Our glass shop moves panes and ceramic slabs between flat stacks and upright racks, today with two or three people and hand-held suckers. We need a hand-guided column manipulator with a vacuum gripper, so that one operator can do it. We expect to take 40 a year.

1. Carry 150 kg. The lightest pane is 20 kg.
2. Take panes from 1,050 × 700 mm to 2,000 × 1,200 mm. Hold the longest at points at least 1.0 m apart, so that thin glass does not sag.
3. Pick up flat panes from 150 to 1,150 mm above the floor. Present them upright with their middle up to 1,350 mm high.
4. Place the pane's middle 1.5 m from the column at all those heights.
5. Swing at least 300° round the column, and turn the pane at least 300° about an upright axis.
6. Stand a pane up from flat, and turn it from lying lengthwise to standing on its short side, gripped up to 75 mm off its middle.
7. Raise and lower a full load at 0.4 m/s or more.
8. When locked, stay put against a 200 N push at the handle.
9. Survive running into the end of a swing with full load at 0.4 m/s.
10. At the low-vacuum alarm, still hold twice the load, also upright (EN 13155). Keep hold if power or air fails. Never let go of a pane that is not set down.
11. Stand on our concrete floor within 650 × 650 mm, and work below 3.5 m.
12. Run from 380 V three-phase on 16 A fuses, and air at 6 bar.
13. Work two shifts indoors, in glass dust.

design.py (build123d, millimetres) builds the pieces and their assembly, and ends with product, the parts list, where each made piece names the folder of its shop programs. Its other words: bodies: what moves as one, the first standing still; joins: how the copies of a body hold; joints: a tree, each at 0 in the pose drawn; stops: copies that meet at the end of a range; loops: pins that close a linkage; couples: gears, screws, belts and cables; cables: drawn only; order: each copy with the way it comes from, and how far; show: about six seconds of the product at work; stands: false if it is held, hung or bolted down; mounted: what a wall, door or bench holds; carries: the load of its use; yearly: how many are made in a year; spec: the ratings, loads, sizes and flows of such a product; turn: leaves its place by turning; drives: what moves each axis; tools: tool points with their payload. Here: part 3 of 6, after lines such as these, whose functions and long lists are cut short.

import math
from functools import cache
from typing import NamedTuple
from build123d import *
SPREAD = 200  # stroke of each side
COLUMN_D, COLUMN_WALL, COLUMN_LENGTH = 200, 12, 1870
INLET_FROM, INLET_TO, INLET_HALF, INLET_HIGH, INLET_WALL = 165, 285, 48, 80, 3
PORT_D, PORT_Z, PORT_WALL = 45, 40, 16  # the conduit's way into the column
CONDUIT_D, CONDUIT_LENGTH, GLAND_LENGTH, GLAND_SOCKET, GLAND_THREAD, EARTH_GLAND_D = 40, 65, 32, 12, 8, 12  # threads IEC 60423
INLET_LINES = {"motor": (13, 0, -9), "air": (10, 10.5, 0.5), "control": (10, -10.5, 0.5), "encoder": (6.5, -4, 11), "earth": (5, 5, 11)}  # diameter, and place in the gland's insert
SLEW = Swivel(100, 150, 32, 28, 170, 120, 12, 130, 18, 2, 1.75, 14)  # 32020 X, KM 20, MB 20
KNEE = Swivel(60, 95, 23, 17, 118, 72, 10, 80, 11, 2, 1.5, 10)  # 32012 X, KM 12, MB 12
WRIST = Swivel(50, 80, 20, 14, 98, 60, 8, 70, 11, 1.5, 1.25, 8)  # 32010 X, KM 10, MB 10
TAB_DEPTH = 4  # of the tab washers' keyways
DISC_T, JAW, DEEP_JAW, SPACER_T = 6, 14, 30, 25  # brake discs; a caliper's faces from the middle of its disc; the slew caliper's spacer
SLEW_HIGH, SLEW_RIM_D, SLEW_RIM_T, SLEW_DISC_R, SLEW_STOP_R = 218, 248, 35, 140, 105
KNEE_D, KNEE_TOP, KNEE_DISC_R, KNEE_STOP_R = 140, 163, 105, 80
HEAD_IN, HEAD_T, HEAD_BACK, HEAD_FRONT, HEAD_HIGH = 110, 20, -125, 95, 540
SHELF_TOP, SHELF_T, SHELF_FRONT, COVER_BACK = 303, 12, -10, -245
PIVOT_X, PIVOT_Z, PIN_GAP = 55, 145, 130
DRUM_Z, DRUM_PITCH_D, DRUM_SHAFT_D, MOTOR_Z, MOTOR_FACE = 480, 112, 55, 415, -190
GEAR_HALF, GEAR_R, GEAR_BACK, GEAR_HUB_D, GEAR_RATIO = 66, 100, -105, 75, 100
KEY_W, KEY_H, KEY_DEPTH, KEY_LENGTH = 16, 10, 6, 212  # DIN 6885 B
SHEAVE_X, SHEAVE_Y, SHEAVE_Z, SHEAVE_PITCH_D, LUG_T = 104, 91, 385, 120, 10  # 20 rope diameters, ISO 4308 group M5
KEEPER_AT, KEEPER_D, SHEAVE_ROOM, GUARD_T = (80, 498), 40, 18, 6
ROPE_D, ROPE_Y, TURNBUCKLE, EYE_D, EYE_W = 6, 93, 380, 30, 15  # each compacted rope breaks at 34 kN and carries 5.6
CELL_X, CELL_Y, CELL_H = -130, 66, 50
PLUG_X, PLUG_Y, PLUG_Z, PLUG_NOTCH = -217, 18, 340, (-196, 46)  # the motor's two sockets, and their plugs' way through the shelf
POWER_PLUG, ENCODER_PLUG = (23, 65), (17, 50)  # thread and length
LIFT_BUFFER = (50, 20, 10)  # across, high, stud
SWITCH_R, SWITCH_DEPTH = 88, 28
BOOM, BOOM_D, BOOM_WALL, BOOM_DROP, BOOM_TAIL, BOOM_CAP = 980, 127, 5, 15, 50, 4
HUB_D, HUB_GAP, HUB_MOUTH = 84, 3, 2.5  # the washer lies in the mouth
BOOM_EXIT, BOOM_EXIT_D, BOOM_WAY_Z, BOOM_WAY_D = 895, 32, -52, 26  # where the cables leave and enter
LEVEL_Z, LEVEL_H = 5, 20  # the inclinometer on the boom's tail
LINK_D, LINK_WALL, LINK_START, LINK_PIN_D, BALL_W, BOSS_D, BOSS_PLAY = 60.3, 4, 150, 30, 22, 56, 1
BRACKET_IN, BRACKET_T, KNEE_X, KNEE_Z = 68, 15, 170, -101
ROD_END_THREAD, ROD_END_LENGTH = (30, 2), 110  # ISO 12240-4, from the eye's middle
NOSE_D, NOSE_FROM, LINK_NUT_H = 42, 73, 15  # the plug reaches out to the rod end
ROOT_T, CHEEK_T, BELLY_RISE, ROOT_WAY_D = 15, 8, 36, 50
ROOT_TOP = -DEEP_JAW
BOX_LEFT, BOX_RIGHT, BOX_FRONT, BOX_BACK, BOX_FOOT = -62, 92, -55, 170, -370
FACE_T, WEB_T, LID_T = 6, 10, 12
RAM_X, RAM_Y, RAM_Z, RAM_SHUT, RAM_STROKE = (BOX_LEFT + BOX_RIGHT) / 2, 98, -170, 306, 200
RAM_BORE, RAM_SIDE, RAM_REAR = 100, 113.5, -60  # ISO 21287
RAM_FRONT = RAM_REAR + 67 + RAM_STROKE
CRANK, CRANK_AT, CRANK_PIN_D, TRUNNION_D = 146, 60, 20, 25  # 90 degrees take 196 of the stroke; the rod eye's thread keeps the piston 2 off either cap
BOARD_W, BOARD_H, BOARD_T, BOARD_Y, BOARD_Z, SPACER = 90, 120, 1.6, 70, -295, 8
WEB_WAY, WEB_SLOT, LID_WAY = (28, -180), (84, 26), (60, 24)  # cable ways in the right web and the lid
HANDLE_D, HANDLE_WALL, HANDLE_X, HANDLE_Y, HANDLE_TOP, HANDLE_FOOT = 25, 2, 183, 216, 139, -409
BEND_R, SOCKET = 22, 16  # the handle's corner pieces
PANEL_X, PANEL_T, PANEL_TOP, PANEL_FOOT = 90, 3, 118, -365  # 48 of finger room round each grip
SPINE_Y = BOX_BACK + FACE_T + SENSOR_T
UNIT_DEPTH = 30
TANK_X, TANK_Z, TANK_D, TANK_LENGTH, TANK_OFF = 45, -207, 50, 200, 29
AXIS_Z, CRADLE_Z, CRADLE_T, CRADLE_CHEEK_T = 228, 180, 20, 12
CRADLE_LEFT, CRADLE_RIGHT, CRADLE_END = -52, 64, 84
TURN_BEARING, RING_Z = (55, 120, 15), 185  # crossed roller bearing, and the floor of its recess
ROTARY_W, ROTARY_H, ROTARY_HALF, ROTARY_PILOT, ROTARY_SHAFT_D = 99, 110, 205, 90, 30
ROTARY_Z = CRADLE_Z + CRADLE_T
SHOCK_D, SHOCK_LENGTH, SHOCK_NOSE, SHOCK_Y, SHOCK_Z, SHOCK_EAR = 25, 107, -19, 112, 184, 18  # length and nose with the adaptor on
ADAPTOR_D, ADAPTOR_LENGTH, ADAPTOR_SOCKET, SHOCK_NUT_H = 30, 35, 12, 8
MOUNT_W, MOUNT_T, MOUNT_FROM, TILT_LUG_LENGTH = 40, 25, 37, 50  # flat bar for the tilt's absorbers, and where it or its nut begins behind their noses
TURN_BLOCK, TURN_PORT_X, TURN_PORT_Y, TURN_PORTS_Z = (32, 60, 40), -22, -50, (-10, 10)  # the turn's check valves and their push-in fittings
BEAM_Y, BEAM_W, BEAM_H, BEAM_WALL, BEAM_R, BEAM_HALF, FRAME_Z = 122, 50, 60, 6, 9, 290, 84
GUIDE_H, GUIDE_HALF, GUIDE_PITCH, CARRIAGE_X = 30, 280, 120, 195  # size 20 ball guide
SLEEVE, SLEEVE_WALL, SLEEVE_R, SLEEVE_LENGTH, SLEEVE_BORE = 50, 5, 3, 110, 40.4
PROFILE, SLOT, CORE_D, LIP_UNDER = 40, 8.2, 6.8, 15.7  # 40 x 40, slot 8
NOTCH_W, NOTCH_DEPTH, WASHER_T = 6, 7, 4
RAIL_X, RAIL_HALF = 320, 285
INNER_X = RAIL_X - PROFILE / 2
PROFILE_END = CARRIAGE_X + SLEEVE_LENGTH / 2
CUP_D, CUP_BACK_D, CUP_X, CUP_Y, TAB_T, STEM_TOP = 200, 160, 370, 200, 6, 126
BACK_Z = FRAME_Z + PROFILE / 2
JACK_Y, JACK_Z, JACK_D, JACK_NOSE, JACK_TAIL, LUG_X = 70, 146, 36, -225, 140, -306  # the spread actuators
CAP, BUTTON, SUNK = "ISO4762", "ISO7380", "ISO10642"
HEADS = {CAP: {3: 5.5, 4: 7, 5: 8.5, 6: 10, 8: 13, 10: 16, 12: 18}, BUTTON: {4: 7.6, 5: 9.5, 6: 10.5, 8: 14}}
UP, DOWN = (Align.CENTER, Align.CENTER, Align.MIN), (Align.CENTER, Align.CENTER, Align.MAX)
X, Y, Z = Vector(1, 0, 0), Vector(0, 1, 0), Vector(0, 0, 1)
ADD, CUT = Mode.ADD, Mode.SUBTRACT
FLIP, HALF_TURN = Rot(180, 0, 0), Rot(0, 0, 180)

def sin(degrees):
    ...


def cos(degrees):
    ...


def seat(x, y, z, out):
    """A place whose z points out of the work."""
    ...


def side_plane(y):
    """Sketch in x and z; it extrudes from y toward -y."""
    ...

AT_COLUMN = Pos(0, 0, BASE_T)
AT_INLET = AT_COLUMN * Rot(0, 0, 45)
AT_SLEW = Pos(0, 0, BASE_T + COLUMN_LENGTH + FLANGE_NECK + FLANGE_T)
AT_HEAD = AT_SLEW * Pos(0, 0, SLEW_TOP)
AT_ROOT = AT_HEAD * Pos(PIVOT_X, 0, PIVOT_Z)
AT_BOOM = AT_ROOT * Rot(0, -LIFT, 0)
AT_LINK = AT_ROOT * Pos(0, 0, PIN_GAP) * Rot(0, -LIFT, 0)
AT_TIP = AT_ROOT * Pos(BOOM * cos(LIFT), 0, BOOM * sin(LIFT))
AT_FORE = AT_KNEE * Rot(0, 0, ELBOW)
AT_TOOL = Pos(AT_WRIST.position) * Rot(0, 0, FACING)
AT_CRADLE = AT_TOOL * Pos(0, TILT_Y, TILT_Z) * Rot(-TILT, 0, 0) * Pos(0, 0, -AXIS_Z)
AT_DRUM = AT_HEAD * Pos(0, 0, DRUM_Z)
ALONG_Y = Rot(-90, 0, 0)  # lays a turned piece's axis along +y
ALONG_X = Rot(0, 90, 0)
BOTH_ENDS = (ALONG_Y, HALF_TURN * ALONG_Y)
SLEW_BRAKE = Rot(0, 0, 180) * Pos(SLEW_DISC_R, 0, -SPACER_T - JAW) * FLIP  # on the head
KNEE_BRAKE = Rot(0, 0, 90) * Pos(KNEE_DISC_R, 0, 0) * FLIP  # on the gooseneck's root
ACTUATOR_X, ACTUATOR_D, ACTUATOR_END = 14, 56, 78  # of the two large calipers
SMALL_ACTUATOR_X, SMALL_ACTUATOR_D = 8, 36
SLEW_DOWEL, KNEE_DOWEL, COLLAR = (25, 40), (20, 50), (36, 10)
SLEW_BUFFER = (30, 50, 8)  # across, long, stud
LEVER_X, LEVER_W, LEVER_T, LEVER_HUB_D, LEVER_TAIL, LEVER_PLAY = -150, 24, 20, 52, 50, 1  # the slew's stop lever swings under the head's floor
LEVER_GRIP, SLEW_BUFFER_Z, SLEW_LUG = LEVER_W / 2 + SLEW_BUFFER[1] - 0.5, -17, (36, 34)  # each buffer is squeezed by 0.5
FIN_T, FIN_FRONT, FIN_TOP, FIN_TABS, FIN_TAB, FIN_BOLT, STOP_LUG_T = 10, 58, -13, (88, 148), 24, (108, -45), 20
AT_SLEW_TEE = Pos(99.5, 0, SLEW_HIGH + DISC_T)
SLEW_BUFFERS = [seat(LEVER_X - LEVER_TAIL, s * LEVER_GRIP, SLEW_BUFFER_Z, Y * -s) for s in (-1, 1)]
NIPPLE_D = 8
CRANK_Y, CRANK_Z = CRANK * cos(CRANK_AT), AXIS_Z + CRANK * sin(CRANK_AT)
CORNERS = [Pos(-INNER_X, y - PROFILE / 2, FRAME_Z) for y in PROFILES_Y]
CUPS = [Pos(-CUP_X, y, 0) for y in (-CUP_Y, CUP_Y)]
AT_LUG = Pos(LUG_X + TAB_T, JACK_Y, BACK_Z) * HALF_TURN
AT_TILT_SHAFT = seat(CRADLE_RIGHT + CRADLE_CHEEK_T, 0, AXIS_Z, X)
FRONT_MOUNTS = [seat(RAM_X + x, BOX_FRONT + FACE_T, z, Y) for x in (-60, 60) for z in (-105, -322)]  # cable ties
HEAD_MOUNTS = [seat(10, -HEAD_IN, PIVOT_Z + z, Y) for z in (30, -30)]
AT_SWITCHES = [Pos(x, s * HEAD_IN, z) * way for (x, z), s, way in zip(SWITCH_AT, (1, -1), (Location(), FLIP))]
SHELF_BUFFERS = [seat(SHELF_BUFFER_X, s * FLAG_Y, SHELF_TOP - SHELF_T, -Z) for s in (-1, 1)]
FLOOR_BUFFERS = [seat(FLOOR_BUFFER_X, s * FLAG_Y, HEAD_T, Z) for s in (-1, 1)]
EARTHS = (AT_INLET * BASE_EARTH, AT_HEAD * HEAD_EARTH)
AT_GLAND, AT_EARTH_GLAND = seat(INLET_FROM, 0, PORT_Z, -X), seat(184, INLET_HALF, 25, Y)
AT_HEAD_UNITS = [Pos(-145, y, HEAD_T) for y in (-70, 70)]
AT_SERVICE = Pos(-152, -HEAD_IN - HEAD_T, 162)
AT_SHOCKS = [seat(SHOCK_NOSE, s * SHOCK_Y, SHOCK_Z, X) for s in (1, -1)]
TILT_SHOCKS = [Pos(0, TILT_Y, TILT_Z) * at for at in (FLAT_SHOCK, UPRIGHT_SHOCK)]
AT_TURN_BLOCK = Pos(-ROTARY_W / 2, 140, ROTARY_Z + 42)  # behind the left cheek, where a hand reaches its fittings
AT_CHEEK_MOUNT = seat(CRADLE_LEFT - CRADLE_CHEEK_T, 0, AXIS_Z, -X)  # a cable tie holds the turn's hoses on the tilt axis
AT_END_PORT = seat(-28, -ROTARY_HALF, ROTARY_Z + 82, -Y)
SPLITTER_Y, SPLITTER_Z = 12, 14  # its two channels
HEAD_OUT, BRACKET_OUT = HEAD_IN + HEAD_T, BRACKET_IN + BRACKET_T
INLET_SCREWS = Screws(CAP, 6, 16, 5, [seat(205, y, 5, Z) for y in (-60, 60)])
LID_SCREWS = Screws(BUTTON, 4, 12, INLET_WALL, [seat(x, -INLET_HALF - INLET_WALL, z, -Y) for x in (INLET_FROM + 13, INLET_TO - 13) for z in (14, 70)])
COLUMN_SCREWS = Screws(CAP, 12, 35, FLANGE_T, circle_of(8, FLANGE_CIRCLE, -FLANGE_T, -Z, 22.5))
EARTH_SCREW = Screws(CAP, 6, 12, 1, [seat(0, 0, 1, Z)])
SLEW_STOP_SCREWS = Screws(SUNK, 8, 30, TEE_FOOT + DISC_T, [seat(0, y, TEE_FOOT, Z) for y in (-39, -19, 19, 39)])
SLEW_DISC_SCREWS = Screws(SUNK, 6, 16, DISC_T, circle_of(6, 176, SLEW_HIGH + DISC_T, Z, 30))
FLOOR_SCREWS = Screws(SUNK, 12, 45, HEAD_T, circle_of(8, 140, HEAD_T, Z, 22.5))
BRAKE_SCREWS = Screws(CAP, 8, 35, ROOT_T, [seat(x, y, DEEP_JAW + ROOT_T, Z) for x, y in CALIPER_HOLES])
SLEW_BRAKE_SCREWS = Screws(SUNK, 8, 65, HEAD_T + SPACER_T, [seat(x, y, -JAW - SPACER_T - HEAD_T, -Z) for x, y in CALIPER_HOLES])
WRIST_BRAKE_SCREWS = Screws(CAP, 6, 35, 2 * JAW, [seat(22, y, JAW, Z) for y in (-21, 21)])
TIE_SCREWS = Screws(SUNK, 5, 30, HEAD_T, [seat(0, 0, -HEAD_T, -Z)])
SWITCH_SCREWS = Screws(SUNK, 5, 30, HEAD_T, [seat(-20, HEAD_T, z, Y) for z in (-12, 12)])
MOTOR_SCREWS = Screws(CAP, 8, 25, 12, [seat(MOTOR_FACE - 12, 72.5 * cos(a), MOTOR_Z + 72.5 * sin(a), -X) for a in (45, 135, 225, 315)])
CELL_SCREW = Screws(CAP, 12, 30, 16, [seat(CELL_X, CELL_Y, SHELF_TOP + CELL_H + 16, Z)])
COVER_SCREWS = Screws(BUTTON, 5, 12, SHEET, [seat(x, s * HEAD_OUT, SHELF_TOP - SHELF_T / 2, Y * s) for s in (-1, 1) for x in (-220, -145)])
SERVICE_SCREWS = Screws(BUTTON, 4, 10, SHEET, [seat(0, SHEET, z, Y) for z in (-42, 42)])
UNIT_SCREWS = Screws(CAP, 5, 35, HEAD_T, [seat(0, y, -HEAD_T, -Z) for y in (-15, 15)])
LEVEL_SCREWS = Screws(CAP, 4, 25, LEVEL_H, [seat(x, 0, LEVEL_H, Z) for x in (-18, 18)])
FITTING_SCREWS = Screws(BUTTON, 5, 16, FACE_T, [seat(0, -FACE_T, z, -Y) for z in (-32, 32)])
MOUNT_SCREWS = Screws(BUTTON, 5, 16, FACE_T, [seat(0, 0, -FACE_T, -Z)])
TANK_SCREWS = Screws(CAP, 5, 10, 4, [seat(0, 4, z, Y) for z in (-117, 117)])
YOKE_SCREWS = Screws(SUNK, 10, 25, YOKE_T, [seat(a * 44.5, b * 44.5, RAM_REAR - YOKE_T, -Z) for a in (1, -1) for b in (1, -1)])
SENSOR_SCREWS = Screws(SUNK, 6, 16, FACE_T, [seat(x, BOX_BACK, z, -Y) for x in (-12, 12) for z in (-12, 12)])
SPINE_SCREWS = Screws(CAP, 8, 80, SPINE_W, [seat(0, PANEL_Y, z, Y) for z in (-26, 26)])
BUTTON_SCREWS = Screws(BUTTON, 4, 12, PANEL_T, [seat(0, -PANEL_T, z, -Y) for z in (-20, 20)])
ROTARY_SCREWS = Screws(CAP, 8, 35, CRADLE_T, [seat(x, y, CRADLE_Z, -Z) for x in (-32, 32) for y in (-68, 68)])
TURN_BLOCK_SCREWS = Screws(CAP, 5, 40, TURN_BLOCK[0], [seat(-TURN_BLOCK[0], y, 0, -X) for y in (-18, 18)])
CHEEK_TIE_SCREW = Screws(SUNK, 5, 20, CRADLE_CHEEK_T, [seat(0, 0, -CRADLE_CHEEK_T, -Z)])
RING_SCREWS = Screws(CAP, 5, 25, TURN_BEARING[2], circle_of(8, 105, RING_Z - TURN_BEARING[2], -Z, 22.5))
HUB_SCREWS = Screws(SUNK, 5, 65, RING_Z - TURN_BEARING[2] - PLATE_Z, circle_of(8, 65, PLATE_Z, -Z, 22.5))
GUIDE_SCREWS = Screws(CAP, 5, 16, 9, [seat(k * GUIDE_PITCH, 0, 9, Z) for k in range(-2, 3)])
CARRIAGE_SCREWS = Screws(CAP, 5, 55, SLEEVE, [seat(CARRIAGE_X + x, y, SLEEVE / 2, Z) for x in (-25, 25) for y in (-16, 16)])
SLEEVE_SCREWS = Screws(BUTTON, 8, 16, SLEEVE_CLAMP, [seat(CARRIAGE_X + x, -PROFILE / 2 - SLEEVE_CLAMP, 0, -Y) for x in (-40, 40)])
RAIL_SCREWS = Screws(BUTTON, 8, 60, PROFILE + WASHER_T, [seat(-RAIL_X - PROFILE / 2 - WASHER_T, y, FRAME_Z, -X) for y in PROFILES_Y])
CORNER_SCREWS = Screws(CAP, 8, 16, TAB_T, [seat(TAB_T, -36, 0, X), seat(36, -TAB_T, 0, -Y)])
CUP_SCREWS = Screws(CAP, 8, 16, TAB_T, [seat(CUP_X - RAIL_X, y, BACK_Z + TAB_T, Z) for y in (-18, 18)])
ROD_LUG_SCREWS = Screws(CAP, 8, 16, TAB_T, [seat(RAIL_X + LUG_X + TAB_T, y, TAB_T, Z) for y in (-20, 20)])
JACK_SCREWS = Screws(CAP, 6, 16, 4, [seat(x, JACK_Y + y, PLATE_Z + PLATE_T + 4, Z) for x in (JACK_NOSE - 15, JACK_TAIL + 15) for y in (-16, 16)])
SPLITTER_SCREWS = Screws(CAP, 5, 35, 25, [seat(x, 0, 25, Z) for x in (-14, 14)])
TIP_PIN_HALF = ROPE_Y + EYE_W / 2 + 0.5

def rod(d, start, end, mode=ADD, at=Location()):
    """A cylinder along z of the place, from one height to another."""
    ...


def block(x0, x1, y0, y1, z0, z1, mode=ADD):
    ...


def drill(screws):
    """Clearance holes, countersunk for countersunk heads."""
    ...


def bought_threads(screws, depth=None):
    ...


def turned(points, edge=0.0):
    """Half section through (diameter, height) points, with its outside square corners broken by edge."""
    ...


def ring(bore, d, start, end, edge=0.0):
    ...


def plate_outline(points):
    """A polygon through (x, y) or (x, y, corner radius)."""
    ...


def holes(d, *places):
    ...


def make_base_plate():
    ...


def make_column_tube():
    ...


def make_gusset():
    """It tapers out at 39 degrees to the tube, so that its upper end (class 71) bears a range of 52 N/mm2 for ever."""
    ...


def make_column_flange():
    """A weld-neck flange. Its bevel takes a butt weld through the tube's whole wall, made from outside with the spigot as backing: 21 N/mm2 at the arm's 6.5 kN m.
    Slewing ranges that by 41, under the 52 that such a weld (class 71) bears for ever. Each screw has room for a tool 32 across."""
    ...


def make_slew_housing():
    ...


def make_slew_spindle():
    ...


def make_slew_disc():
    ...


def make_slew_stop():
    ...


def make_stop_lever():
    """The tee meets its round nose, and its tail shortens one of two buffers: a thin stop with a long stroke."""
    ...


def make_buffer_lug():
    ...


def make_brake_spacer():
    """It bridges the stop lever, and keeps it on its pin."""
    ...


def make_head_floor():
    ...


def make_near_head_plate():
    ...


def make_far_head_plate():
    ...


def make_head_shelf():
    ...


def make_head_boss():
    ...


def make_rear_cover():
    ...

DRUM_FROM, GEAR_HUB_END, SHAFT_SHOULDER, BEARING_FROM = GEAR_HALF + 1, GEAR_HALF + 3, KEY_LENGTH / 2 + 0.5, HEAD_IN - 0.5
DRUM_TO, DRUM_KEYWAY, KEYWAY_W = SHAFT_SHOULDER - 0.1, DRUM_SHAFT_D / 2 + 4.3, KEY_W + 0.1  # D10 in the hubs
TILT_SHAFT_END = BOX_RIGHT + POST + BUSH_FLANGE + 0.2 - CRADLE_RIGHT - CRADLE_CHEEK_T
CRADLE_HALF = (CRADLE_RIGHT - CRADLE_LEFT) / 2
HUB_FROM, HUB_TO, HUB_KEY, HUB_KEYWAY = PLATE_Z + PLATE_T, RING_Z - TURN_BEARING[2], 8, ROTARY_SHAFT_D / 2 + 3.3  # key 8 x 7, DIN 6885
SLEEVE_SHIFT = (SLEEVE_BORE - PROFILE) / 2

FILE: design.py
def make_carriage_sleeve():
    """Sized inside, so that a profile at its upper limit still slides in."""
    with BuildPart() as part:
        with BuildSketch(Plane.YZ.offset(PROFILE_END)):
            with Locations((SLEEVE_SHIFT, 0)):
                RectangleRounded(SLEEVE, SLEEVE, SLEEVE_R)
                Rectangle(SLEEVE_BORE, SLEEVE_BORE, mode=CUT)
        extrude(amount=-SLEEVE_LENGTH)
        drill(SLEEVE_SCREWS)
        drill(CARRIAGE_SCREWS)
    return part.part


def profile_section():
    """The slotted extrusion: four T-slots round a core hole."""
    half, lip = PROFILE / 2, SLOT / 2
    side = [(half, -half, 3), (half, -lip), (LIP_UNDER, -lip), (LIP_UNDER, -10), (12.5, -10), (7.7, -4.5), (7.7, 4.5), (12.5, 10), (LIP_UNDER, 10), (LIP_UNDER, lip), (half, lip)]
    face = plate_outline([(round(p[0] * cos(a) - p[1] * sin(a), 3), round(p[0] * sin(a) + p[1] * cos(a), 3), *p[2:]) for a in (0, 90, 180, 270) for p in side])
    return Face(face.outer_wire(), [Wire.make_circle(CORE_D / 2)])


def make_slide_profile():
    with BuildPart() as part:
        extrude(Plane.YZ.offset(-INNER_X) * profile_section(), INNER_X + PROFILE_END, dir=X)
        with Locations(*[(s.position.X, math.copysign(PROFILE / 2, s.position.Y), 0) for s in CARRIAGE_SCREWS.seats]):
            Box(NOTCH_W, 2 * NOTCH_DEPTH, PROFILE + 1, mode=CUT)  # room for the carriage's screws
        rod(RAIL_SCREWS.d, -INNER_X, 24 - INNER_X, CUT, ALONG_X)
    return part.part


def make_end_rail():
    with BuildPart() as part:
        extrude(Plane((-RAIL_X, -RAIL_HALF, FRAME_Z), x_dir=Z, z_dir=Y) * profile_section(), 2 * RAIL_HALF, dir=Y)
        drill(RAIL_SCREWS)
    return part.part


def make_cup_plate():
    with BuildPart() as part:
        with BuildSketch(Plane.XY.offset(BACK_Z)):
            add(plate_outline([(-24, -24, 18), (CUP_X - INNER_X, -32, 5), (CUP_X - INNER_X, 32, 5), (-24, 24, 18)]))
            holes(20.5, (0, 0))
        extrude(amount=TAB_T)
        drill(CUP_SCREWS)
    return part.part


LUG_FOOT, LUG_LEG, LUG_HALF = 40, 60, 32


def make_rod_lug():
    with BuildPart() as part:
        block(0, LUG_FOOT, -LUG_HALF, LUG_HALF, 0, TAB_T)
        block(0, TAB_T, -LUG_HALF, LUG_HALF, 0, LUG_LEG)
        rod(11, 0, TAB_T, CUT, seat(0, 0, JACK_Z - BACK_Z, X))
        drill(ROD_LUG_SCREWS)
    return part.part


# ================================================================ bought parts
@cache
def make_screw(kind, d, length):
    shank = [(0, -length), (0.8 * d, -length), (d, 0.1 * d - length)]
    if kind == CAP:
        head, top, key = [(d, 0), (HEADS[CAP][d], 0), (HEADS[CAP][d], 0.9 * d), (0.9 * HEADS[CAP][d], d)], d, 0.8 * d
    elif kind == BUTTON:
        head, top, key = [(d, 0), (HEADS[BUTTON][d], 0), (HEADS[BUTTON][d], 0.08 * d), (0.9 * HEADS[BUTTON][d], 0.22 * d), (0.76 * d, 0.55 * d)], 0.55 * d, 0.6 * d
    else:
        head, top, key = [(d, -0.62 * d), (2.24 * d, 0)], 0, 0.6 * d
    with BuildPart() as part:
        revolve(turned([*shank, *head, (0, top)]), Axis.Z)
        with BuildSketch(Plane.XY.offset(top)):
            RegularPolygon(key / 2, 6, major_radius=False)
        extrude(amount=-0.42 * d, mode=CUT)
    return part.part


def make_nut(d, across, high):
    with BuildPart() as part:
        with BuildSketch():
            RegularPolygon(across / 2, 6, major_radius=False)
            holes(d, (0, 0))
        extrude(amount=high)
    return part.part


def make_dowel(d, length):
    with BuildPart() as part:
        revolve(ring(0, d, 0, length, 0.1 * d), Axis.Z)
    return part.part


def make_buffer(d, high, stud):
    """Polyurethane between two steel plates."""
    with BuildPart() as part:
        revolve(turned([(0, -stud), (stud, -stud), (stud, 0), (d, 0), (d, 2), (d - 3, 4), (d - 3, high - 4), (d, high - 2), (d, high), (0, high)]), Axis.Z)
    return part.part


def make_bush(bore, d, length, flange=0):
    """Steel lined with PTFE; a flange lies above z = 0."""
    rim = [(d + 9, 0), (d + 9, flange)] if flange else []
    with BuildPart() as part:
        revolve(turned([(bore, flange - length), (d + 0.05, flange - length), (d + 0.05, 0), *rim, (bore, flange)], 0.4), Axis.Z)
    return part.part


def make_tie_mount():
    with BuildPart() as part:
        Box(12, 12, 15, align=UP)
        block(-6, 6, -2.5, 2.5, 12, 13.5, CUT)
        rod(5, 0, 11, CUT)
    return part.part


def make_earth_lug():
    with BuildPart() as part:
        rod(12, 0, 1)
        block(0, 12, -3, 3, 0, 1)
        block(10, 20, -3, 3, 0, 6)
        rod(6.4, 0, 1, CUT)
    return part.part


def make_grease_nipple():
    with BuildPart() as part:
        revolve(turned([(0, -6), (NIPPLE_D, -6), (NIPPLE_D, 3), (5, 4), (5, 6), (6.5, 7), (6.5, 9), (4, 10.5), (0, 10.5)]), Axis.Z)
        with BuildSketch():
            RegularPolygon(5.5, 6, major_radius=False)
        extrude(amount=3)
    return part.part


def make_grommet(hole, wall, lip=2.5):
    bore = hole - 2 * lip
    with BuildPart() as part:
        revolve(turned([(bore, -wall - 2), (hole + 5, -wall - 2), (hole + 5, -wall), (hole, -wall), (hole, 0), (hole + 5, 0), (hole + 5, 2), (bore, 2)], 0.6), Axis.Z)
    return part.part


def make_web_grommet():
    long, wide = WEB_SLOT
    with BuildPart() as part:
        for more, start, end, mode in ((5, -WEB_T - 2, -WEB_T, ADD), (0, -WEB_T, 0, ADD), (5, 0, 2, ADD), (-5, -WEB_T - 2, 2, CUT)):
            with BuildSketch(Plane.YZ.offset(start)):
                SlotOverall(long + more, wide + more, rotation=90)
            extrude(amount=end - start, mode=mode)
    return part.part


def bearing_ring(size, outer, taper):
    """One ring with its share of the rollers; a tapered bearing's wide end is at z = 0."""
    bore, d, width = size[:3]
    wide, narrow = ((bore + d) / 2 + s * taper * (d - bore) for s in (1, -1))
    with BuildPart() as part:
        revolve(turned([(wide + 0.2, 0), (d, 0), (d, width), (narrow + 0.2, width)] if outer else [(bore, 0), (wide, 0), (narrow, width), (bore, width)], 1), Axis.Z)
    return part.part


def make_cone(size):
    return bearing_ring(size, False, 0.12)


def make_race(size):
    return bearing_ring(size, True, 0.12)


def make_inner_ring(size):
    return bearing_ring(size, False, 0)


def make_outer_ring(size):
    return bearing_ring(size, True, 0)


def bearing_places(swivel):
    return [Pos(0, 0, swivel.lower), Pos(0, 0, swivel.upper + swivel.width) * FLIP]


def make_seal(swivel):
    d, lip, high = swivel.outside, swivel.shoulder, swivel.seal
    with BuildPart() as part:
        revolve(turned([(lip + 2, 0), (d, 0), (d, high), (d - 4, high), (d - 4, 2), (lip + 6, 2), (lip + 6, high - 2), (lip, high - 2), (lip, high - 3), (lip + 2, high - 4)]), Axis.Z)
    return part.part


def make_locknut(swivel):
    """It stands on its tab washer, and is turned by an axial socket."""
    foot, top = swivel.washer, swivel.washer + swivel.nut_h
    with BuildPart() as part:
        revolve(turned([(swivel.bore, foot), (swivel.nut_d - 10, foot), (swivel.nut_d, foot + 3), (swivel.nut_d, top), (swivel.bore, top)]), Axis.Z)
        with PolarLocations(swivel.nut_d / 2, 4):
            Box(6, 7, top, align=UP, mode=CUT)
    return part.part


def make_tab_washer(swivel):
    """One tab lies in the spindle's keyway, and one is bent up into a slot of the nut; its idle tabs are left off"""
    inner, outer, tab = swivel.bore / 2, swivel.nut_d / 2, swivel.keyway / 2 - 0.5
    with BuildPart() as part:
        revolve(ring(swivel.bore + 0.2, swivel.nut_d - 8, 0, swivel.washer), Axis.Z)
        block(inner - TAB_DEPTH + 0.5, inner + 1, -tab, tab, 0, swivel.washer)
        block(outer - 6, outer - 1, -3, 3, 0, swivel.washer)
        block(outer - 2.5, outer - 1, -3, 3, 0, swivel.washer + 6)
    return part.part

def caliper_throat():
    """Room for the disc, with a pad on each of its faces."""
    block(-20, 3, -60, 60, -DISC_T / 2 - 2, DISC_T / 2 + 2, CUT)
    for z in (-DISC_T / 2 - 2, DISC_T / 2):
        block(-13, -3, -16, 16, z, z + 2)


def make_brake_caliper():
    """Its origin is on the disc's rim."""
    half = [(25, 20, 20), (18, 49, 6), (2, 49, 6), (-14, 28, 6)]
    with BuildPart() as part:
        with BuildSketch(Plane.XY.offset(-JAW)):
            add(plate_outline(half + [(x, -y, r) for x, y, r in reversed(half)]))
        extrude(amount=JAW + DEEP_JAW)
        caliper_throat()
        rod(ACTUATOR_D - 0.4, 14, ACTUATOR_END - 8, at=Pos(ACTUATOR_X, 0, 0))
        rod(12, ACTUATOR_END - 8, ACTUATOR_END, at=Pos(ACTUATOR_X, 0, 0))
        bought_threads(BRAKE_SCREWS, JAW + DEEP_JAW)
    return part.part


def make_swivel_caliper():
    with BuildPart() as part:
        with BuildSketch():
            with Locations((8, 0)):
                RectangleRounded(44, 56, 6)
        extrude(amount=JAW, both=True)
        caliper_throat()
        rod(SMALL_ACTUATOR_D, JAW, 58, at=Pos(SMALL_ACTUATOR_X, 0, 0))
        rod(12, 58, 68, at=Pos(SMALL_ACTUATOR_X, 0, 0))
        drill(WRIST_BRAKE_SCREWS)
    return part.part


def make_inlet_box():
    """Shut all round: every line leaves through a gland."""
    with BuildPart() as part:
        block(INLET_FROM, INLET_TO, -INLET_HALF, INLET_HALF, 0, INLET_HIGH)
        fillet(part.edges().filter_by(Axis.Z), 8)
        block(190, 220, -70, 70, 0, 5)
        block(INLET_FROM + GLAND_THREAD, INLET_TO - INLET_WALL, 13 - INLET_HALF, INLET_HALF - GLAND_THREAD, INLET_WALL, INLET_HIGH - INLET_WALL, CUT)
        block(INLET_FROM + 19, INLET_TO - 19, -INLET_HALF, 0, 14, 70, CUT)  # under the lid
        for y, d in ((-20, 34), (24, 22)):  # plug socket and G1/2 air inlet
            rod(d, INLET_TO, INLET_TO + 15, at=seat(0, y, PORT_Z, X))
        for d, at in ((CONDUIT_D, AT_GLAND), (EARTH_GLAND_D, AT_EARTH_GLAND)):
            rod(d, -GLAND_THREAD, 0, CUT, at)
        drill(INLET_SCREWS)
        bought_threads(LID_SCREWS)
    return part.part


def make_inlet_lid():
    with BuildPart() as part:
        block(INLET_FROM + 8, INLET_TO - 8, -INLET_HALF - INLET_WALL, -INLET_HALF, 7, INLET_HIGH - 3)
        fillet(part.edges().filter_by(Axis.Y), 4)
        drill(LID_SCREWS)
    return part.part


def make_inlet_gland():
    """Its insert seals and grips each line, and the conduit screws into its nose."""
    socket = GLAND_LENGTH - GLAND_SOCKET
    with BuildPart() as part:
        with BuildSketch():
            RegularPolygon(23, 6, major_radius=False)
        extrude(amount=6)
        rod(CONDUIT_D, -GLAND_THREAD, 0)
        rod(45, 6, GLAND_LENGTH)
        for d, start, end in ((35, -GLAND_THREAD, 4), (35, socket - 4, socket), (CONDUIT_D, socket, GLAND_LENGTH)):
            rod(d, start, end, CUT)
        for d, across, up in INLET_LINES.values():
            rod(d, 0, socket, CUT, Pos(across, -up, 0))
    return part.part


def make_inlet_conduit():
    with BuildPart() as part:
        revolve(ring(CONDUIT_D - 4, CONDUIT_D, 0, CONDUIT_LENGTH, 0.5), Axis.Z)
    return part.part


def make_earth_gland():
    with BuildPart() as part:
        with BuildSketch():
            RegularPolygon(7.5, 6, major_radius=False)
        extrude(amount=3.5)
        revolve(turned([(0, -GLAND_THREAD), (EARTH_GLAND_D, -GLAND_THREAD), (EARTH_GLAND_D, 5.5), (16.7, 5.5), (16.7, 16), (12, 22), (0, 22)]), Axis.Z)
        rod(6.6, -GLAND_THREAD, 22, CUT)
    return part.part


AT_INPUT = seat(0, 0, MOTOR_Z, X)
AT_OUTPUT = Pos(0, 0, DRUM_Z) * ALONG_Y


def make_gearbox_case():
    """A planetary stage at the motor, a helical stage up to the output's height, and a spiral bevel wheel of 176; the pinions are left out"""
    with BuildPart() as part:
        with BuildSketch(side_plane(GEAR_HALF)):
            with Locations((0, DRUM_Z)):
                Circle(GEAR_R)
            add(plate_outline([(GEAR_BACK, MOTOR_Z - 60, 15), (15, MOTOR_Z - 60, 30), (60, MOTOR_Z - 10), (0, DRUM_Z + GEAR_R), (GEAR_BACK, DRUM_Z + GEAR_R, 70)]))
        extrude(amount=2 * GEAR_HALF)
        rod(110, MOTOR_FACE + 12, GEAR_BACK, at=AT_INPUT)
        with BuildSketch(Plane(AT_INPUT).offset(MOTOR_FACE)):
            RectangleRounded(130, 130, 16)
        extrude(amount=15)
        block(CELL_X - 18, CELL_X + 18, 0, CELL_Y + 18, SHELF_TOP + CELL_H, SHELF_TOP + CELL_H + 16)  # torque arm
        rod(110.1, MOTOR_FACE, MOTOR_FACE + 5, CUT, AT_INPUT)
        rod(38.1, MOTOR_FACE, -55, CUT, AT_INPUT)
        rod(84.2, -160.1, -119.9, CUT, AT_INPUT)
        rod(GEAR_HUB_D + 0.1, -GEAR_HALF, GEAR_HALF, CUT, AT_OUTPUT)
        rod(179, 19.8, 50.2, CUT, AT_OUTPUT)
        bought_threads(MOTOR_SCREWS)
        drill(CELL_SCREW)
    return part.part


def make_gearbox_output():
    with BuildPart() as part:
        rod(GEAR_HUB_D, -GEAR_HUB_END, GEAR_HUB_END)
        rod(176, 20, 50)
        rod(DRUM_SHAFT_D, -GEAR_HUB_END, GEAR_HUB_END, CUT)
        block(0, DRUM_KEYWAY, -KEYWAY_W / 2, KEYWAY_W / 2, -GEAR_HUB_END, GEAR_HUB_END, CUT)
    return part.part


def make_gearbox_input():
    with BuildPart() as part:
        rod(38, MOTOR_FACE + 8, -56)
        rod(84, -160, -120)  # the planetary stage
        rod(24, MOTOR_FACE + 8, MOTOR_FACE + 56, CUT)
        block(0, 15.3, -4, 4, MOTOR_FACE + 8, MOTOR_FACE + 56, CUT)
    return part.part


AT_PLUGS = [Pos(PLUG_X, s * PLUG_Y, PLUG_Z) for s in (1, -1)]


def make_lift_motor():
    """130 flange, 110 spigot, 145 bolt circle; brake and encoder lie under the round hood."""
    with BuildPart() as part:
        with BuildSketch(Plane(AT_INPUT).offset(MOTOR_FACE - 12)):
            Circle(63)
        extrude(amount=-226)
        fillet(part.edges().sort_by(Axis.X)[0], 14)
        with BuildSketch(Plane(AT_INPUT).offset(MOTOR_FACE)):
            RectangleRounded(130, 130, 16)
        extrude(amount=-12)
        rod(110, MOTOR_FACE, MOTOR_FACE + 4, at=AT_INPUT)
        for at, (d, _) in zip(AT_PLUGS, (POWER_PLUG, ENCODER_PLUG)):
            rod(d, -10, MOTOR_Z - PLUG_Z, at=at)
        rod(24.1, MOTOR_FACE - 215, MOTOR_FACE + 4, CUT, AT_INPUT)
        rod(71, MOTOR_FACE - 150.5, MOTOR_FACE - 29.5, CUT, AT_INPUT)
        drill(MOTOR_SCREWS)
    return part.part


def make_plug(d, length):
    """Its coupling nut screws onto the motor's socket."""
    with BuildPart() as part:
        revolve(turned([(0, -length), (d - 4, -length), (d + 1, 12 - length), (d + 1, -16), (d + 4, -16), (d + 4, 0), (d, 0), (d, -10), (0, -10)]), Axis.Z)
    return part.part


def make_motor_rotor():
    with BuildPart() as part:
        rod(24, MOTOR_FACE - 210, MOTOR_FACE + 54)
        rod(70, MOTOR_FACE - 150, MOTOR_FACE - 30)
        block(0, 15, -4, 4, MOTOR_FACE + 12, MOTOR_FACE + 52)
    return part.part


def make_drum_key():
    """It bears 37 x 4 in each drum: 78 N/mm2 at full load, 144 at the drive's limit."""
    floor = DRUM_SHAFT_D / 2 - KEY_DEPTH
    with BuildPart() as part:
        block(floor, floor + KEY_H, -KEY_W / 2, KEY_W / 2, -KEY_LENGTH / 2, KEY_LENGTH / 2)
        chamfer(part.edges().filter_by(Plane.XY), 1)
    return part.part


def make_load_cell():
    with BuildPart() as part:
        revolve(turned([(0, -SHELF_T), (12, -SHELF_T), (12, 0), (26, 0), (26, 8), (38, 8), (38, CELL_H - 8), (26, CELL_H - 8), (26, CELL_H), (12, CELL_H), (12, CELL_H - 18), (0, CELL_H - 18)]), Axis.Z)
    return part.part


def make_sheave():
    root, rim = SHEAVE_PITCH_D - ROPE_D - 0.4, SHEAVE_PITCH_D + 2 * ROPE_D
    with BuildPart() as part:
        revolve(turned([(20, -8.8), (30, -8.8), (30, -7.5), (rim, -7.5), (rim, -6), (root + 3, -3.3), (root, -1.5), (root, 1.5), (root + 3, 3.3), (rim, 6), (rim, 7.5), (30, 7.5), (30, 8.8), (20, 8.8)]), Axis.Z)
    return part.part


def make_turnbuckle():
    with BuildPart() as part:
        rod(48, -EYE_W / 2, EYE_W / 2, at=ALONG_Y)
        rod(EYE_W - 1, 15, 30, at=ALONG_X)
        rod(16, 30, 275, at=ALONG_X)
        rod(13, 275, TURNBUCKLE, at=ALONG_X)
        with BuildSketch(side_plane(9)):
            add(plate_outline([(80, -11), (115, -17), (215, -17), (250, -11), (250, 11), (215, 17), (115, 17), (80, 11)]))
        extrude(amount=18)
        block(145, 185, -10, 10, -9, 9, CUT)
        rod(EYE_D, -EYE_W, EYE_W, CUT, ALONG_Y)
    return part.part


def make_rod_end():
    with BuildPart() as part:
        rod(73, -9.5, 9.5, at=ALONG_Y)
        with BuildSketch(side_plane(9.5)):
            add(plate_outline([(20, -26), (50, -15), (50, 15), (20, 26)]))
        extrude(amount=19)
        rod(ROD_END_THREAD[0], 42, ROD_END_LENGTH, at=ALONG_X)
        with Locations(ALONG_Y):
            Sphere(23.55, mode=CUT)
    return part.part


def make_rod_end_ball():
    with BuildPart() as part:
        Sphere(23.5)
        Box(60, 60, BALL_W, mode=Mode.INTERSECT)
        rod(LINK_PIN_D, -BALL_W, BALL_W, CUT)
    return part.part


def make_limit_switch():
    with BuildPart() as part:
        block(-30, 30, -SWITCH_DEPTH, 0, -22, 22)
        fillet(part.edges().filter_by(Axis.Y), 4)
        rod(16, 30, 35, at=seat(0, -SWITCH_DEPTH / 2, 0, X))  # the blank plug of its second cable entry
        bought_threads(SWITCH_SCREWS)
    return part.part


def make_inclinometer():
    with BuildPart() as part:
        with BuildSketch():
            RectangleRounded(50, 30, 4)
        extrude(amount=LEVEL_H)
        rod(10, LEVEL_H, LEVEL_H + 8)
        drill(LEVEL_SCREWS)
    return part.part


def make_head_terminals():
    with BuildPart() as part:
        block(-25, 25, -28, 28, 0, 60)
        with Locations(*[(0, y, 60) for y in (-20, -10, 0, 10, 20)]):
            Box(36, 8, 10, align=UP)
        bought_threads(UNIT_SCREWS)
    return part.part


def make_air_unit():
    with BuildPart() as part:
        block(-22, 22, -25, 25, 0, 45)
        rod(36, 45, 110)
        block(-14, 14, -38, -25, 12, 45)
        bought_threads(UNIT_SCREWS)
    return part.part


def make_service_socket():
    with BuildPart() as part:
        block(-21, 21, -16, 0, -54, 54)
        fillet(part.edges().filter_by(Axis.Y), 6)
        block(-16, 16, -24, -16, -36, 36)
        bought_threads(SERVICE_SCREWS)
    return part.part


def make_tilt_cylinder():
    """ISO 21287; its origin is on the trunnions and its rod leaves toward +z."""
    with BuildPart() as part:
        with BuildSketch(Plane.XY.offset(RAM_REAR)):
            RectangleRounded(RAM_SIDE, RAM_SIDE, 12)
        extrude(amount=RAM_FRONT - RAM_REAR)
        rod(RAM_BORE, RAM_REAR + 20, RAM_FRONT - 20, CUT)
        rod(25.1, 0, RAM_FRONT, CUT)
        bought_threads(YOKE_SCREWS)
    return part.part


def make_tilt_rod():
    """With its M20 x 1.5 lock nut and ISO 8139 eye."""
    with BuildPart() as part:
        rod(RAM_BORE - 0.1, RAM_REAR + 20, RAM_FRONT - 20 - RAM_STROKE)
        rod(25, RAM_REAR + 20, RAM_FRONT + 10)
        rod(32, RAM_FRONT + 10, RAM_SHUT - 35)
        rod(22, RAM_SHUT - 35, RAM_SHUT - 15)
        rod(50, -12.5, 12.5, at=seat(0, 0, RAM_SHUT, X))
        rod(CRANK_PIN_D, -13, 13, CUT, seat(0, 0, RAM_SHUT, X))
    return part.part


def make_rotary_cylinder():
    """Two opposed pistons of bore 92 drive one pinion, of pitch radius 20, by their racks."""
    middle, cap = ROTARY_Z + ROTARY_H / 2, ROTARY_HALF - 24
    with BuildPart() as part:
        for start, end, less in ((ROTARY_HALF, -ROTARY_HALF, 2), (cap - 1, 1 - cap, 0), (ROTARY_HALF, cap, 0), (-cap, -ROTARY_HALF, 0)):  # a seam parts the barrel from each end cap
            with BuildSketch(side_plane(start)) as section:
                with Locations((0, middle)):
                    Rectangle(ROTARY_W - less, ROTARY_H - less)
                chamfer(section.vertices(), 10)
            extrude(amount=start - end)
        for s in (-1, 1):
            block(s * ROTARY_W / 2 - 3, s * ROTARY_W / 2 + 3, -cap, cap, middle + 14, middle + 20, CUT)  # sensor slot
            rod(12, 0, 2, at=seat(ROTARY_W / 2, s * (cap + 12), middle, X))  # the plug of a side port
        rod(ROTARY_PILOT - 0.04, ROTARY_Z - 4, ROTARY_Z)
        rod(12, 0, 12, at=AT_END_PORT)
        rod(ROTARY_SHAFT_D + 0.05, ROTARY_Z - 4, ROTARY_Z + 95, CUT)
        rod(45, middle - 20.2, middle + 20.2, CUT)
        bought_threads(ROTARY_SCREWS)
        bought_threads(TURN_BLOCK_SCREWS.on(AT_TURN_BLOCK))
    return part.part


def make_turn_valve_block():
    """It seals on the cylinder's two ports; its flow controls are set from the back."""
    thick, long, high = TURN_BLOCK
    with BuildPart() as part:
        block(-thick, 0, -long / 2, long / 2, -high / 2, high / 2)
        for z in TURN_PORTS_Z:
            rod(12, TURN_PORT_Y, -long / 2, at=seat(TURN_PORT_X, 0, z, Y))
            rod(9, long / 2, long / 2 + 12, at=seat(TURN_PORT_X, 0, z, Y))
        drill(TURN_BLOCK_SCREWS)
    return part.part


def make_rotary_shaft():
    middle = ROTARY_Z + ROTARY_H / 2
    with BuildPart() as part:
        rod(ROTARY_SHAFT_D - 0.02, HUB_FROM + 4, ROTARY_Z + 93)
        rod(44, middle - 20, middle + 20)
        block(0, HUB_KEYWAY - 0.3, -HUB_KEY / 2, HUB_KEY / 2, HUB_FROM + 8, HUB_TO + 4)
    return part.part


def make_shock_absorber():
    with BuildPart() as part:
        revolve(ring(0, SHOCK_D, ADAPTOR_LENGTH - ADAPTOR_SOCKET, SHOCK_LENGTH, 1), Axis.Z)
    return part.part


def make_shock_adaptor():
    """Its guided plunger takes the side load off the absorber's rod, and its nose is the end stop. The plunger, 15 long, is drawn pushed home"""
    floor = ADAPTOR_LENGTH - ADAPTOR_SOCKET
    with BuildPart() as part:
        revolve(turned([(0, 0), (ADAPTOR_D - 6, 0), (ADAPTOR_D, 3), (ADAPTOR_D, ADAPTOR_LENGTH), (SHOCK_D, ADAPTOR_LENGTH), (SHOCK_D, floor), (0, floor)]), Axis.Z)
    return part.part


def make_turn_inner_ring():
    with BuildPart() as part:
        revolve(turned([(TURN_BEARING[0], HUB_TO), (86, HUB_TO), (86, HUB_TO + 4), (93, HUB_TO + 7.5), (86, HUB_TO + 11), (86, RING_Z), (TURN_BEARING[0], RING_Z)]), Axis.Z)
        bought_threads(HUB_SCREWS, TURN_BEARING[2])
    return part.part


def make_turn_outer_ring():
    with BuildPart() as part:
        revolve(turned([(TURN_BEARING[1], HUB_TO), (86.2, HUB_TO), (86.2, HUB_TO + 3.9), (93.4, HUB_TO + 7.5), (86.2, HUB_TO + 11.1), (86.2, RING_Z), (TURN_BEARING[1], RING_Z)]), Axis.Z)
        drill(RING_SCREWS)
    return part.part


def guide_section(play):
    return plate_outline([(s * (x + play), z) for s, way in ((1, 1), (-1, -1)) for x, z in [(10, 0), (10, 7), (8, 9), (8, 11), (10, 13), (10, 17.5 + play)][::way]])


def make_guide_rail():
    with BuildPart() as part:
        extrude(Plane.YZ * guide_section(0), GUIDE_HALF, both=True)
        drill(GUIDE_SCREWS)
        with Locations(*GUIDE_SCREWS.seats):
            Cylinder(4.75, 9, align=UP, mode=CUT)
    return part.part


ON_CARRIAGE = CARRIAGE_SCREWS.on(Pos(0, 0, GUIDE_H + SLEEVE / 2))


def make_carriage():
    with BuildPart() as part:
        block(CARRIAGE_X - 33, CARRIAGE_X + 33, -22, 22, 4.6, GUIDE_H)
        block(CARRIAGE_X - 46, CARRIAGE_X + 46, -21, 21, 4.6, GUIDE_H - 1)
        extrude(Plane.YZ * guide_section(0.03), GUIDE_HALF, both=True, mode=CUT)
        bought_threads(ON_CARRIAGE)
    return part.part


AT_JACK = seat(0, JACK_Y, JACK_Z, X)


def make_spread_actuator():
    """Motor and self-locking screw in one tube, on two feet."""
    with BuildPart() as part:
        rod(JACK_D, JACK_NOSE, JACK_TAIL, at=AT_JACK)
        for x, s in ((JACK_NOSE, -1), (JACK_TAIL, 1)):
            block(x - 2, x + 2, JACK_Y - 22, JACK_Y + 22, HUB_FROM, JACK_Z + 14)
            block(x + s * 12 - 12, x + s * 12 + 12, JACK_Y - 22, JACK_Y + 22, HUB_FROM, HUB_FROM + 4)
        rod(28, JACK_NOSE + 10, JACK_NOSE + SPREAD + 30, CUT, AT_JACK)
        rod(16.1, JACK_NOSE - 2, JACK_NOSE + 10, CUT, AT_JACK)
        drill(JACK_SCREWS)
    return part.part


def make_spread_rod():
    with BuildPart() as part:
        rod(27.9, JACK_NOSE + SPREAD + 10, JACK_NOSE + SPREAD + 30, at=AT_JACK)
        rod(16, LUG_X + 16, JACK_NOSE + SPREAD + 10, at=AT_JACK)
        rod(10, LUG_X - 9, LUG_X + 16, at=AT_JACK)
    return part.part


def make_corner_bracket():
    with BuildPart() as part:
        with BuildSketch():
            add(plate_outline([(0, 0), (0, -60), (TAB_T, -60), (60, -TAB_T), (60, 0)]))
        extrude(amount=18, both=True)
        block(TAB_T, 61, -61, -TAB_T, -14, 14, CUT)
        drill(CORNER_SCREWS)
    return part.part


def make_slot_nut():
    """Its origin is on the profile's face, and it lies along x."""
    under = LIP_UNDER - PROFILE / 2
    with BuildPart() as part:
        block(-10, 10, -7.5, 7.5, under - 5, under)
        block(-10, 10, -3.9, 3.9, under, under + 2)
        rod(8, under - 5, 0, CUT)
    return part.part


def make_suction_cup():
    """It seals on its rim alone, so the vacuum acts on 196 across."""
    with BuildPart() as part:
        revolve(turned([(8, 8), (150, 7), (168, 4.3), (CUP_D - 4, 0), (CUP_D, 0), (CUP_D, 2.5), (168, 13), (CUP_BACK_D, 17), (CUP_BACK_D, 11), (8, 11)]), Axis.Z)
    return part.part


def make_cup_back():
    """The aluminium plate on which the cup's rubber is vulcanised."""
    with BuildPart() as part:
        revolve(turned([(8, 11), (CUP_BACK_D, 11), (CUP_BACK_D, 17), (44, 19), (36, 34), (16, 34), (16, 20), (8, 20)]), Axis.Z)
    return part.part


def make_cup_plunger():
    """A hollow sprung stem, M16 at the cup and M20 x 1.5 in its plate. Its bore is always open, so switch and gauge see every cup."""
    with BuildPart() as part:
        revolve(turned([(8, 22), (16, 22), (16, 34), (19.5, 34), (19.5, 80), (20, 80), (20, STEM_TOP), (12, STEM_TOP), (12, STEM_TOP - 10), (8, STEM_TOP - 10)]), Axis.Z)
    return part.part


def make_hose_elbow():
    with BuildPart() as part:
        revolve(turned([(0, -8), (12, -8), (12, 0), (17, 0), (17, 26), (0, 26)]), Axis.Z)
        rod(14, 0, 22, at=seat(0, 0, 17, X))
        rod(8, -8, 21, CUT)
        rod(8, 0, 22, CUT, seat(0, 0, 17, X))
    return part.part


def make_vacuum_splitter():
    with BuildPart() as part:
        block(-20, 20, -22, 22, 0, 25)
        for y in (-SPLITTER_Y, SPLITTER_Y):
            rod(8, -20, 20, CUT, seat(0, y, SPLITTER_Z, X))
            rod(7, SPLITTER_Z, 25, CUT, Pos(0, y, 0))
        drill(SPLITTER_SCREWS)
    return part.part


def make_vacuum_tank():
    """Its port is on top."""
    half = TANK_LENGTH / 2
    with BuildPart() as part:
        rod(TANK_D, -half, half, at=Pos(0, TANK_OFF, 0))
        fillet(part.edges().filter_by(GeomType.CIRCLE), 6)
        block(-6, 6, 0, 4, -half - 25, half + 25)
        block(-6, 6, 0, 10, 10 - half, half - 10)
        rod(13, half, half + 10, at=Pos(0, TANK_OFF, 0))
        drill(TANK_SCREWS)
    return part.part


def make_valve_island():
    with BuildPart() as part:
        block(-33, 33, 0, 20, -48, 48)
        with Locations(*[(0, 32, 15 * k - 37.5) for k in range(6)]):
            Box(62, 24, 14)
        bought_threads(FITTING_SCREWS)
    return part.part


def make_ejector():
    with BuildPart() as part:
        block(-11, 11, 0, 32, -44, 44)
        rod(18, -40, 30, at=Pos(0, 40, 0))  # filter
        bought_threads(FITTING_SCREWS)
    return part.part


def make_vacuum_valve():
    with BuildPart() as part:
        block(-10.5, 10.5, 0, 26, -44, 44)
        for z in (6, 26):  # the coils for grip and for release
            block(-10, 10, 26, 44, z, z + 16)
        block(-8, 8, 44, 50, 14, 34)  # their plug
        rod(16, 26, 44, at=seat(0, 0, -20, Y))  # vacuum switch and gauge port, in the cups' line
        bought_threads(FITTING_SCREWS)
    return part.part


def make_board_spacer():
    with BuildPart() as part:
        with BuildSketch():
            RegularPolygon(2.75, 6, major_radius=False)
        extrude(amount=-SPACER)
        rod(3, -SPACER - 6, -SPACER)
        rod(3, -6, 0, CUT)
    return part.part


def make_force_sensor():
    with BuildPart() as part:
        block(-18, 18, BOX_BACK + FACE_T, SPINE_Y, -35, 35)
        fillet(part.edges().filter_by(Axis.Y), 5)
        bought_threads(SENSOR_SCREWS)
        bought_threads(SPINE_SCREWS)
    return part.part


def make_handle_elbow():
    """Its sockets open toward +x and +z."""
    with BuildPart() as part:
        with BuildSketch(Plane.XY.offset(BEND_R)):
            Circle(HANDLE_D / 2 + 2)
            Circle(HANDLE_D / 2 - HANDLE_WALL, mode=CUT)
        revolve(axis=Axis((BEND_R, 0, BEND_R), -Y), revolution_arc=90)
        for place in (Location(), ALONG_X):
            rod(HANDLE_D + 4, BEND_R, BEND_R + SOCKET, at=place)
            rod(HANDLE_D + 0.1, BEND_R, BEND_R + SOCKET, CUT, place)
    return part.part


def make_sleeve(bore, d, length):
    with BuildPart() as part:
        revolve(ring(bore, d, 0, length, 0.8), Axis.Z)
    return part.part


def make_button_box():
    with BuildPart() as part:
        block(-23, 23, 0, 35, -28, 28)
        fillet(part.edges().filter_by(Axis.Y), 4)
        for z in (-13, 13):
            rod(20, 35, 41, at=seat(0, 0, z, Y))
        bought_threads(BUTTON_SCREWS)
    return part.part


def panel_unit(behind, head):
    """A 22 mm control unit: how far it reaches behind the panel, and its head's (diameter, height) points."""
    with BuildPart() as part:
        revolve(turned([(0, -behind), (21, -behind), (21, -12), (22, -12), (22, PANEL_T), *head]), Axis.Z)
    return part.part


def make_stop_button():
    return panel_unit(UNIT_DEPTH, [(30, PANEL_T), (30, 14), (22, 14), (22, 22), (40, 22), (40, 30), (30, 35), (0, 36)])


def make_release_button():
    return panel_unit(UNIT_DEPTH, [(32, PANEL_T), (32, 20), (27, 20), (27, 12), (22, 12), (22, 15), (0, 15)])


def make_vacuum_gauge():
    return panel_unit(16, [(40, PANEL_T), (50, 8), (50, 28), (46, 28), (46, 26), (0, 26)])


def make_warning_beacon():
    return panel_unit(UNIT_DEPTH, [(45, PANEL_T), (45, 30), (42, 30), (40, 52), (30, 58), (0, 60)])


# ================================================================ assembly
PIVOTS = ((AT_ROOT, HEAD_IN), (AT_TIP, BRACKET_IN))
PIVOT_BEARINGS = [at * way * Pos(0, 0, inside - HUB_GAP - HUB_MOUTH) * FLIP for at, inside in PIVOTS for way in BOTH_ENDS]
AT_HEAD_LINK, AT_TIP_LINK = AT_ROOT * Pos(0, 0, PIN_GAP), AT_TIP * Pos(0, 0, PIN_GAP)
AT_CRANK = AT_CRADLE * Pos(RAM_X, CRANK_Y, CRANK_Z) * Rot(0, 0, -90)
AT_CRANK_PIN = AT_CRANK * Pos(0, CRADLE_LEFT + CRADLE_HALF - RAM_X, 0)
PIN_ENDS = [at * way * Pos(0, 0, out) for at, out in ((AT_ROOT, HEAD_OUT), (AT_HEAD_LINK, HEAD_OUT), (AT_TIP, TIP_PIN_HALF), (AT_TIP_LINK, BRACKET_OUT), (AT_CRANK_PIN, CRADLE_HALF + CRADLE_CHEEK_T))
            for way in BOTH_ENDS] + [AT_CRADLE * AT_TILT_SHAFT * Pos(0, 0, TILT_SHAFT_END)]
LINK_ENDS = (AT_LINK, AT_LINK * Pos(BOOM, 0, 0) * HALF_TURN)
AT_LINK_NUT = ALONG_X * Pos(0, 0, NOSE_FROM - LINK_NUT_H) * Rot(0, 0, 30)
DRUM_ENDS = [AT_DRUM * Rot(0, 90, 0) * way * ALONG_Y for way in (Location(), FLIP)]  # the anchors stand on top, two and a half turns before the ropes leave
SLOT_SCREWS = CORNER_SCREWS.on(*CORNERS).seats + CUP_SCREWS.on(*CUPS).seats + ROD_LUG_SCREWS.on(AT_LUG).seats
SLOT_NUTS = [s * Pos(0, 0, -TAB_T) * Rot(0, 0, 90 * (k >= 4)) for k, s in enumerate(SLOT_SCREWS)]
AT_LEVER, AT_COLLAR = AT_HEAD * Pos(LEVER_X, 0, 0), AT_FORE * Pos(-KNEE_STOP_R, 0, ROOT_TOP - ROOT_T)
AT_ROOT_CAP = AT_BOOM * Pos(-BOOM_TAIL - BOOM_CAP, 0, 0)
SHOCKS = [AT_CRADLE * at for at in AT_SHOCKS] + [AT_TOOL * at for at in TILT_SHOCKS]
SHOCK_NUTS = [at * Pos(0, 0, z) for at, z in zip(SHOCKS, [CRADLE_RIGHT - SHOCK_NOSE - SHOCK_NUT_H] * 2 + [MOUNT_FROM, MOUNT_FROM + MOUNT_T])]
AT_SLEW_NUT, AT_KNEE_NUT, AT_WRIST_NUT = AT_SLEW * Pos(0, 0, SLEW.lower) * FLIP, AT_FORE * Pos(0, 0, KNEE.upper + KNEE.width), AT_TOOL * Pos(0, 0, WRIST.upper + WRIST.width)
AT_KEEPERS = [AT_HEAD * seat(KEEPER_AT[0], s * SHEAVE_Y, KEEPER_AT[1], Y * -s) for s in (1, -1)]
TIE_MOUNTS = [AT_HEAD * at for at in HEAD_MOUNTS] + [AT_TOOL * at for at in FRONT_MOUNTS] + [AT_CRADLE * AT_CHEEK_MOUNT]
AT_BOOM_EXIT = AT_BOOM * seat(BOOM_EXIT, 0, -BOOM_DROP - BOOM_D / 2, -Z)


def at_each(part, places, *frames):
    """Copies of a piece at its places, in each of the frames."""
    return [frame * place * part for frame in frames or [Location()] for place in places]


if __name__ == "__main__":
    assembly = Compound(children=[
        AT_INLET * make_base_plate(),  # Base plate-1
        AT_INLET * make_column_tube(),  # Column tube-1
        *at_each(make_gusset(), [Rot(0, 0, 90 * k) for k in range(4)], AT_COLUMN),  # Gusset
        AT_SLEW * make_column_flange(),  # Column flange-1
        AT_INLET * make_inlet_box(),  # Inlet box-1
        *INLET_SCREWS.copies(AT_INLET),  # Inlet screw
        AT_INLET * make_inlet_lid(),  # Inlet lid-1
        *LID_SCREWS.copies(AT_INLET),  # Lid screw
        AT_INLET * AT_GLAND * make_inlet_gland(),  # Inlet gland-1
        AT_INLET * AT_GLAND * Pos(0, 0, GLAND_LENGTH - GLAND_SOCKET) * make_inlet_conduit(),  # Inlet conduit-1
        AT_INLET * AT_EARTH_GLAND * make_earth_gland(),  # Earth gland-1

        AT_INLET * seat(COLUMN_D / 2, 0, PORT_Z, X) * make_grommet(PORT_D, PORT_WALL, lip=3),  # Column grommet-1
        *at_each(make_earth_lug(), EARTHS),  # Earth lug
        *EARTH_SCREW.copies(*EARTHS),  # Earth screw
        *COLUMN_SCREWS.copies(AT_SLEW),  # Column screw
        AT_SLEW * make_slew_housing(),  # Slew housing-1
        *at_each(make_race(SLEW), bearing_places(SLEW), AT_SLEW),  # Slew race
        *at_each(make_cone(SLEW), bearing_places(SLEW), AT_SLEW),  # Slew cone
        AT_SLEW * Pos(0, 0, SLEW_HIGH) * FLIP * make_seal(SLEW),  # Slew seal-1
        AT_SLEW * make_slew_disc(),  # Slew disc-1
        *SLEW_DISC_SCREWS.copies(AT_SLEW),  # Slew disc screw
        AT_SLEW * AT_SLEW_TEE * make_slew_stop(),  # Slew stop-1
        *SLEW_STOP_SCREWS.copies(AT_SLEW * AT_SLEW_TEE),  # Slew stop screw
        AT_SLEW * make_slew_spindle(),  # Slew spindle-1
        AT_SLEW_NUT * make_tab_washer(SLEW),  # Slew tab washer-1
        AT_SLEW_NUT * make_locknut(SLEW),  # Slew locknut-1
        AT_HEAD * make_head_floor(),  # Head floor-1
        AT_HEAD * make_near_head_plate(),  # Near head plate-1
        AT_HEAD * make_far_head_plate(),  # Far head plate-1
        AT_HEAD * make_head_shelf(),  # Head shelf-1
        *at_each(make_head_boss(), BOTH_ENDS, AT_HEAD_LINK),  # Head boss
        *FLOOR_SCREWS.copies(AT_HEAD),  # Floor screw
        AT_LEVER * Pos(0, 0, HEAD_T - SLEW_DOWEL[1]) * make_dowel(*SLEW_DOWEL),  # Slew stop pin-1
        AT_LEVER * make_stop_lever(),  # Stop lever-1
        *at_each(make_buffer_lug(), [Pos(-LEVER_TAIL, s * (LEVER_GRIP + STOP_LUG_T / 2), 0) for s in (-1, 1)], AT_LEVER),  # Buffer lug
        *at_each(make_buffer(*SLEW_BUFFER), SLEW_BUFFERS, AT_HEAD),  # Slew buffer
        *at_each(make_brake_caliper(), [AT_HEAD * SLEW_BRAKE, AT_FORE * KNEE_BRAKE]),  # Brake caliper
        AT_HEAD * SLEW_BRAKE * make_brake_spacer(),  # Brake spacer-1
        *SLEW_BRAKE_SCREWS.copies(AT_HEAD * SLEW_BRAKE),  # Slew brake screw
        *at_each(make_buffer(*LIFT_BUFFER), SHELF_BUFFERS + FLOOR_BUFFERS, AT_HEAD),  # Lift buffer
        AT_HEAD * AT_HEAD_UNITS[0] * make_head_terminals(),  # Head terminals-1
        AT_HEAD * AT_HEAD_UNITS[1] * make_air_unit(),  # Air unit-1
        *UNIT_SCREWS.on(*AT_HEAD_UNITS).copies(AT_HEAD),  # Unit screw
        *at_each(make_limit_switch(), AT_SWITCHES, AT_HEAD),  # Limit switch
        *SWITCH_SCREWS.on(*AT_SWITCHES).copies(AT_HEAD),  # Switch screw
        *at_each(make_tie_mount(), TIE_MOUNTS),  # Tie mount
        *TIE_SCREWS.copies(*TIE_MOUNTS[:2]),  # Tie screw
        *MOUNT_SCREWS.copies(*TIE_MOUNTS[2:6]),  # Mount screw
        *CHEEK_TIE_SCREW.copies(TIE_MOUNTS[6]),  # Cheek screw
        AT_HEAD * make_rear_cover(),  # Rear cover-1
        *COVER_SCREWS.copies(AT_HEAD),  # Cover screw
        AT_HEAD * AT_SERVICE * make_service_socket(),  # Service socket-1
        *SERVICE_SCREWS.copies(AT_HEAD * AT_SERVICE),  # Socket screw
        AT_HEAD * Pos(CELL_X, CELL_Y, SHELF_TOP) * make_load_cell(),  # Load cell-1
        *CELL_SCREW.copies(AT_HEAD),  # Cell screw
        AT_HEAD * make_gearbox_case(),  # Gearbox case-1
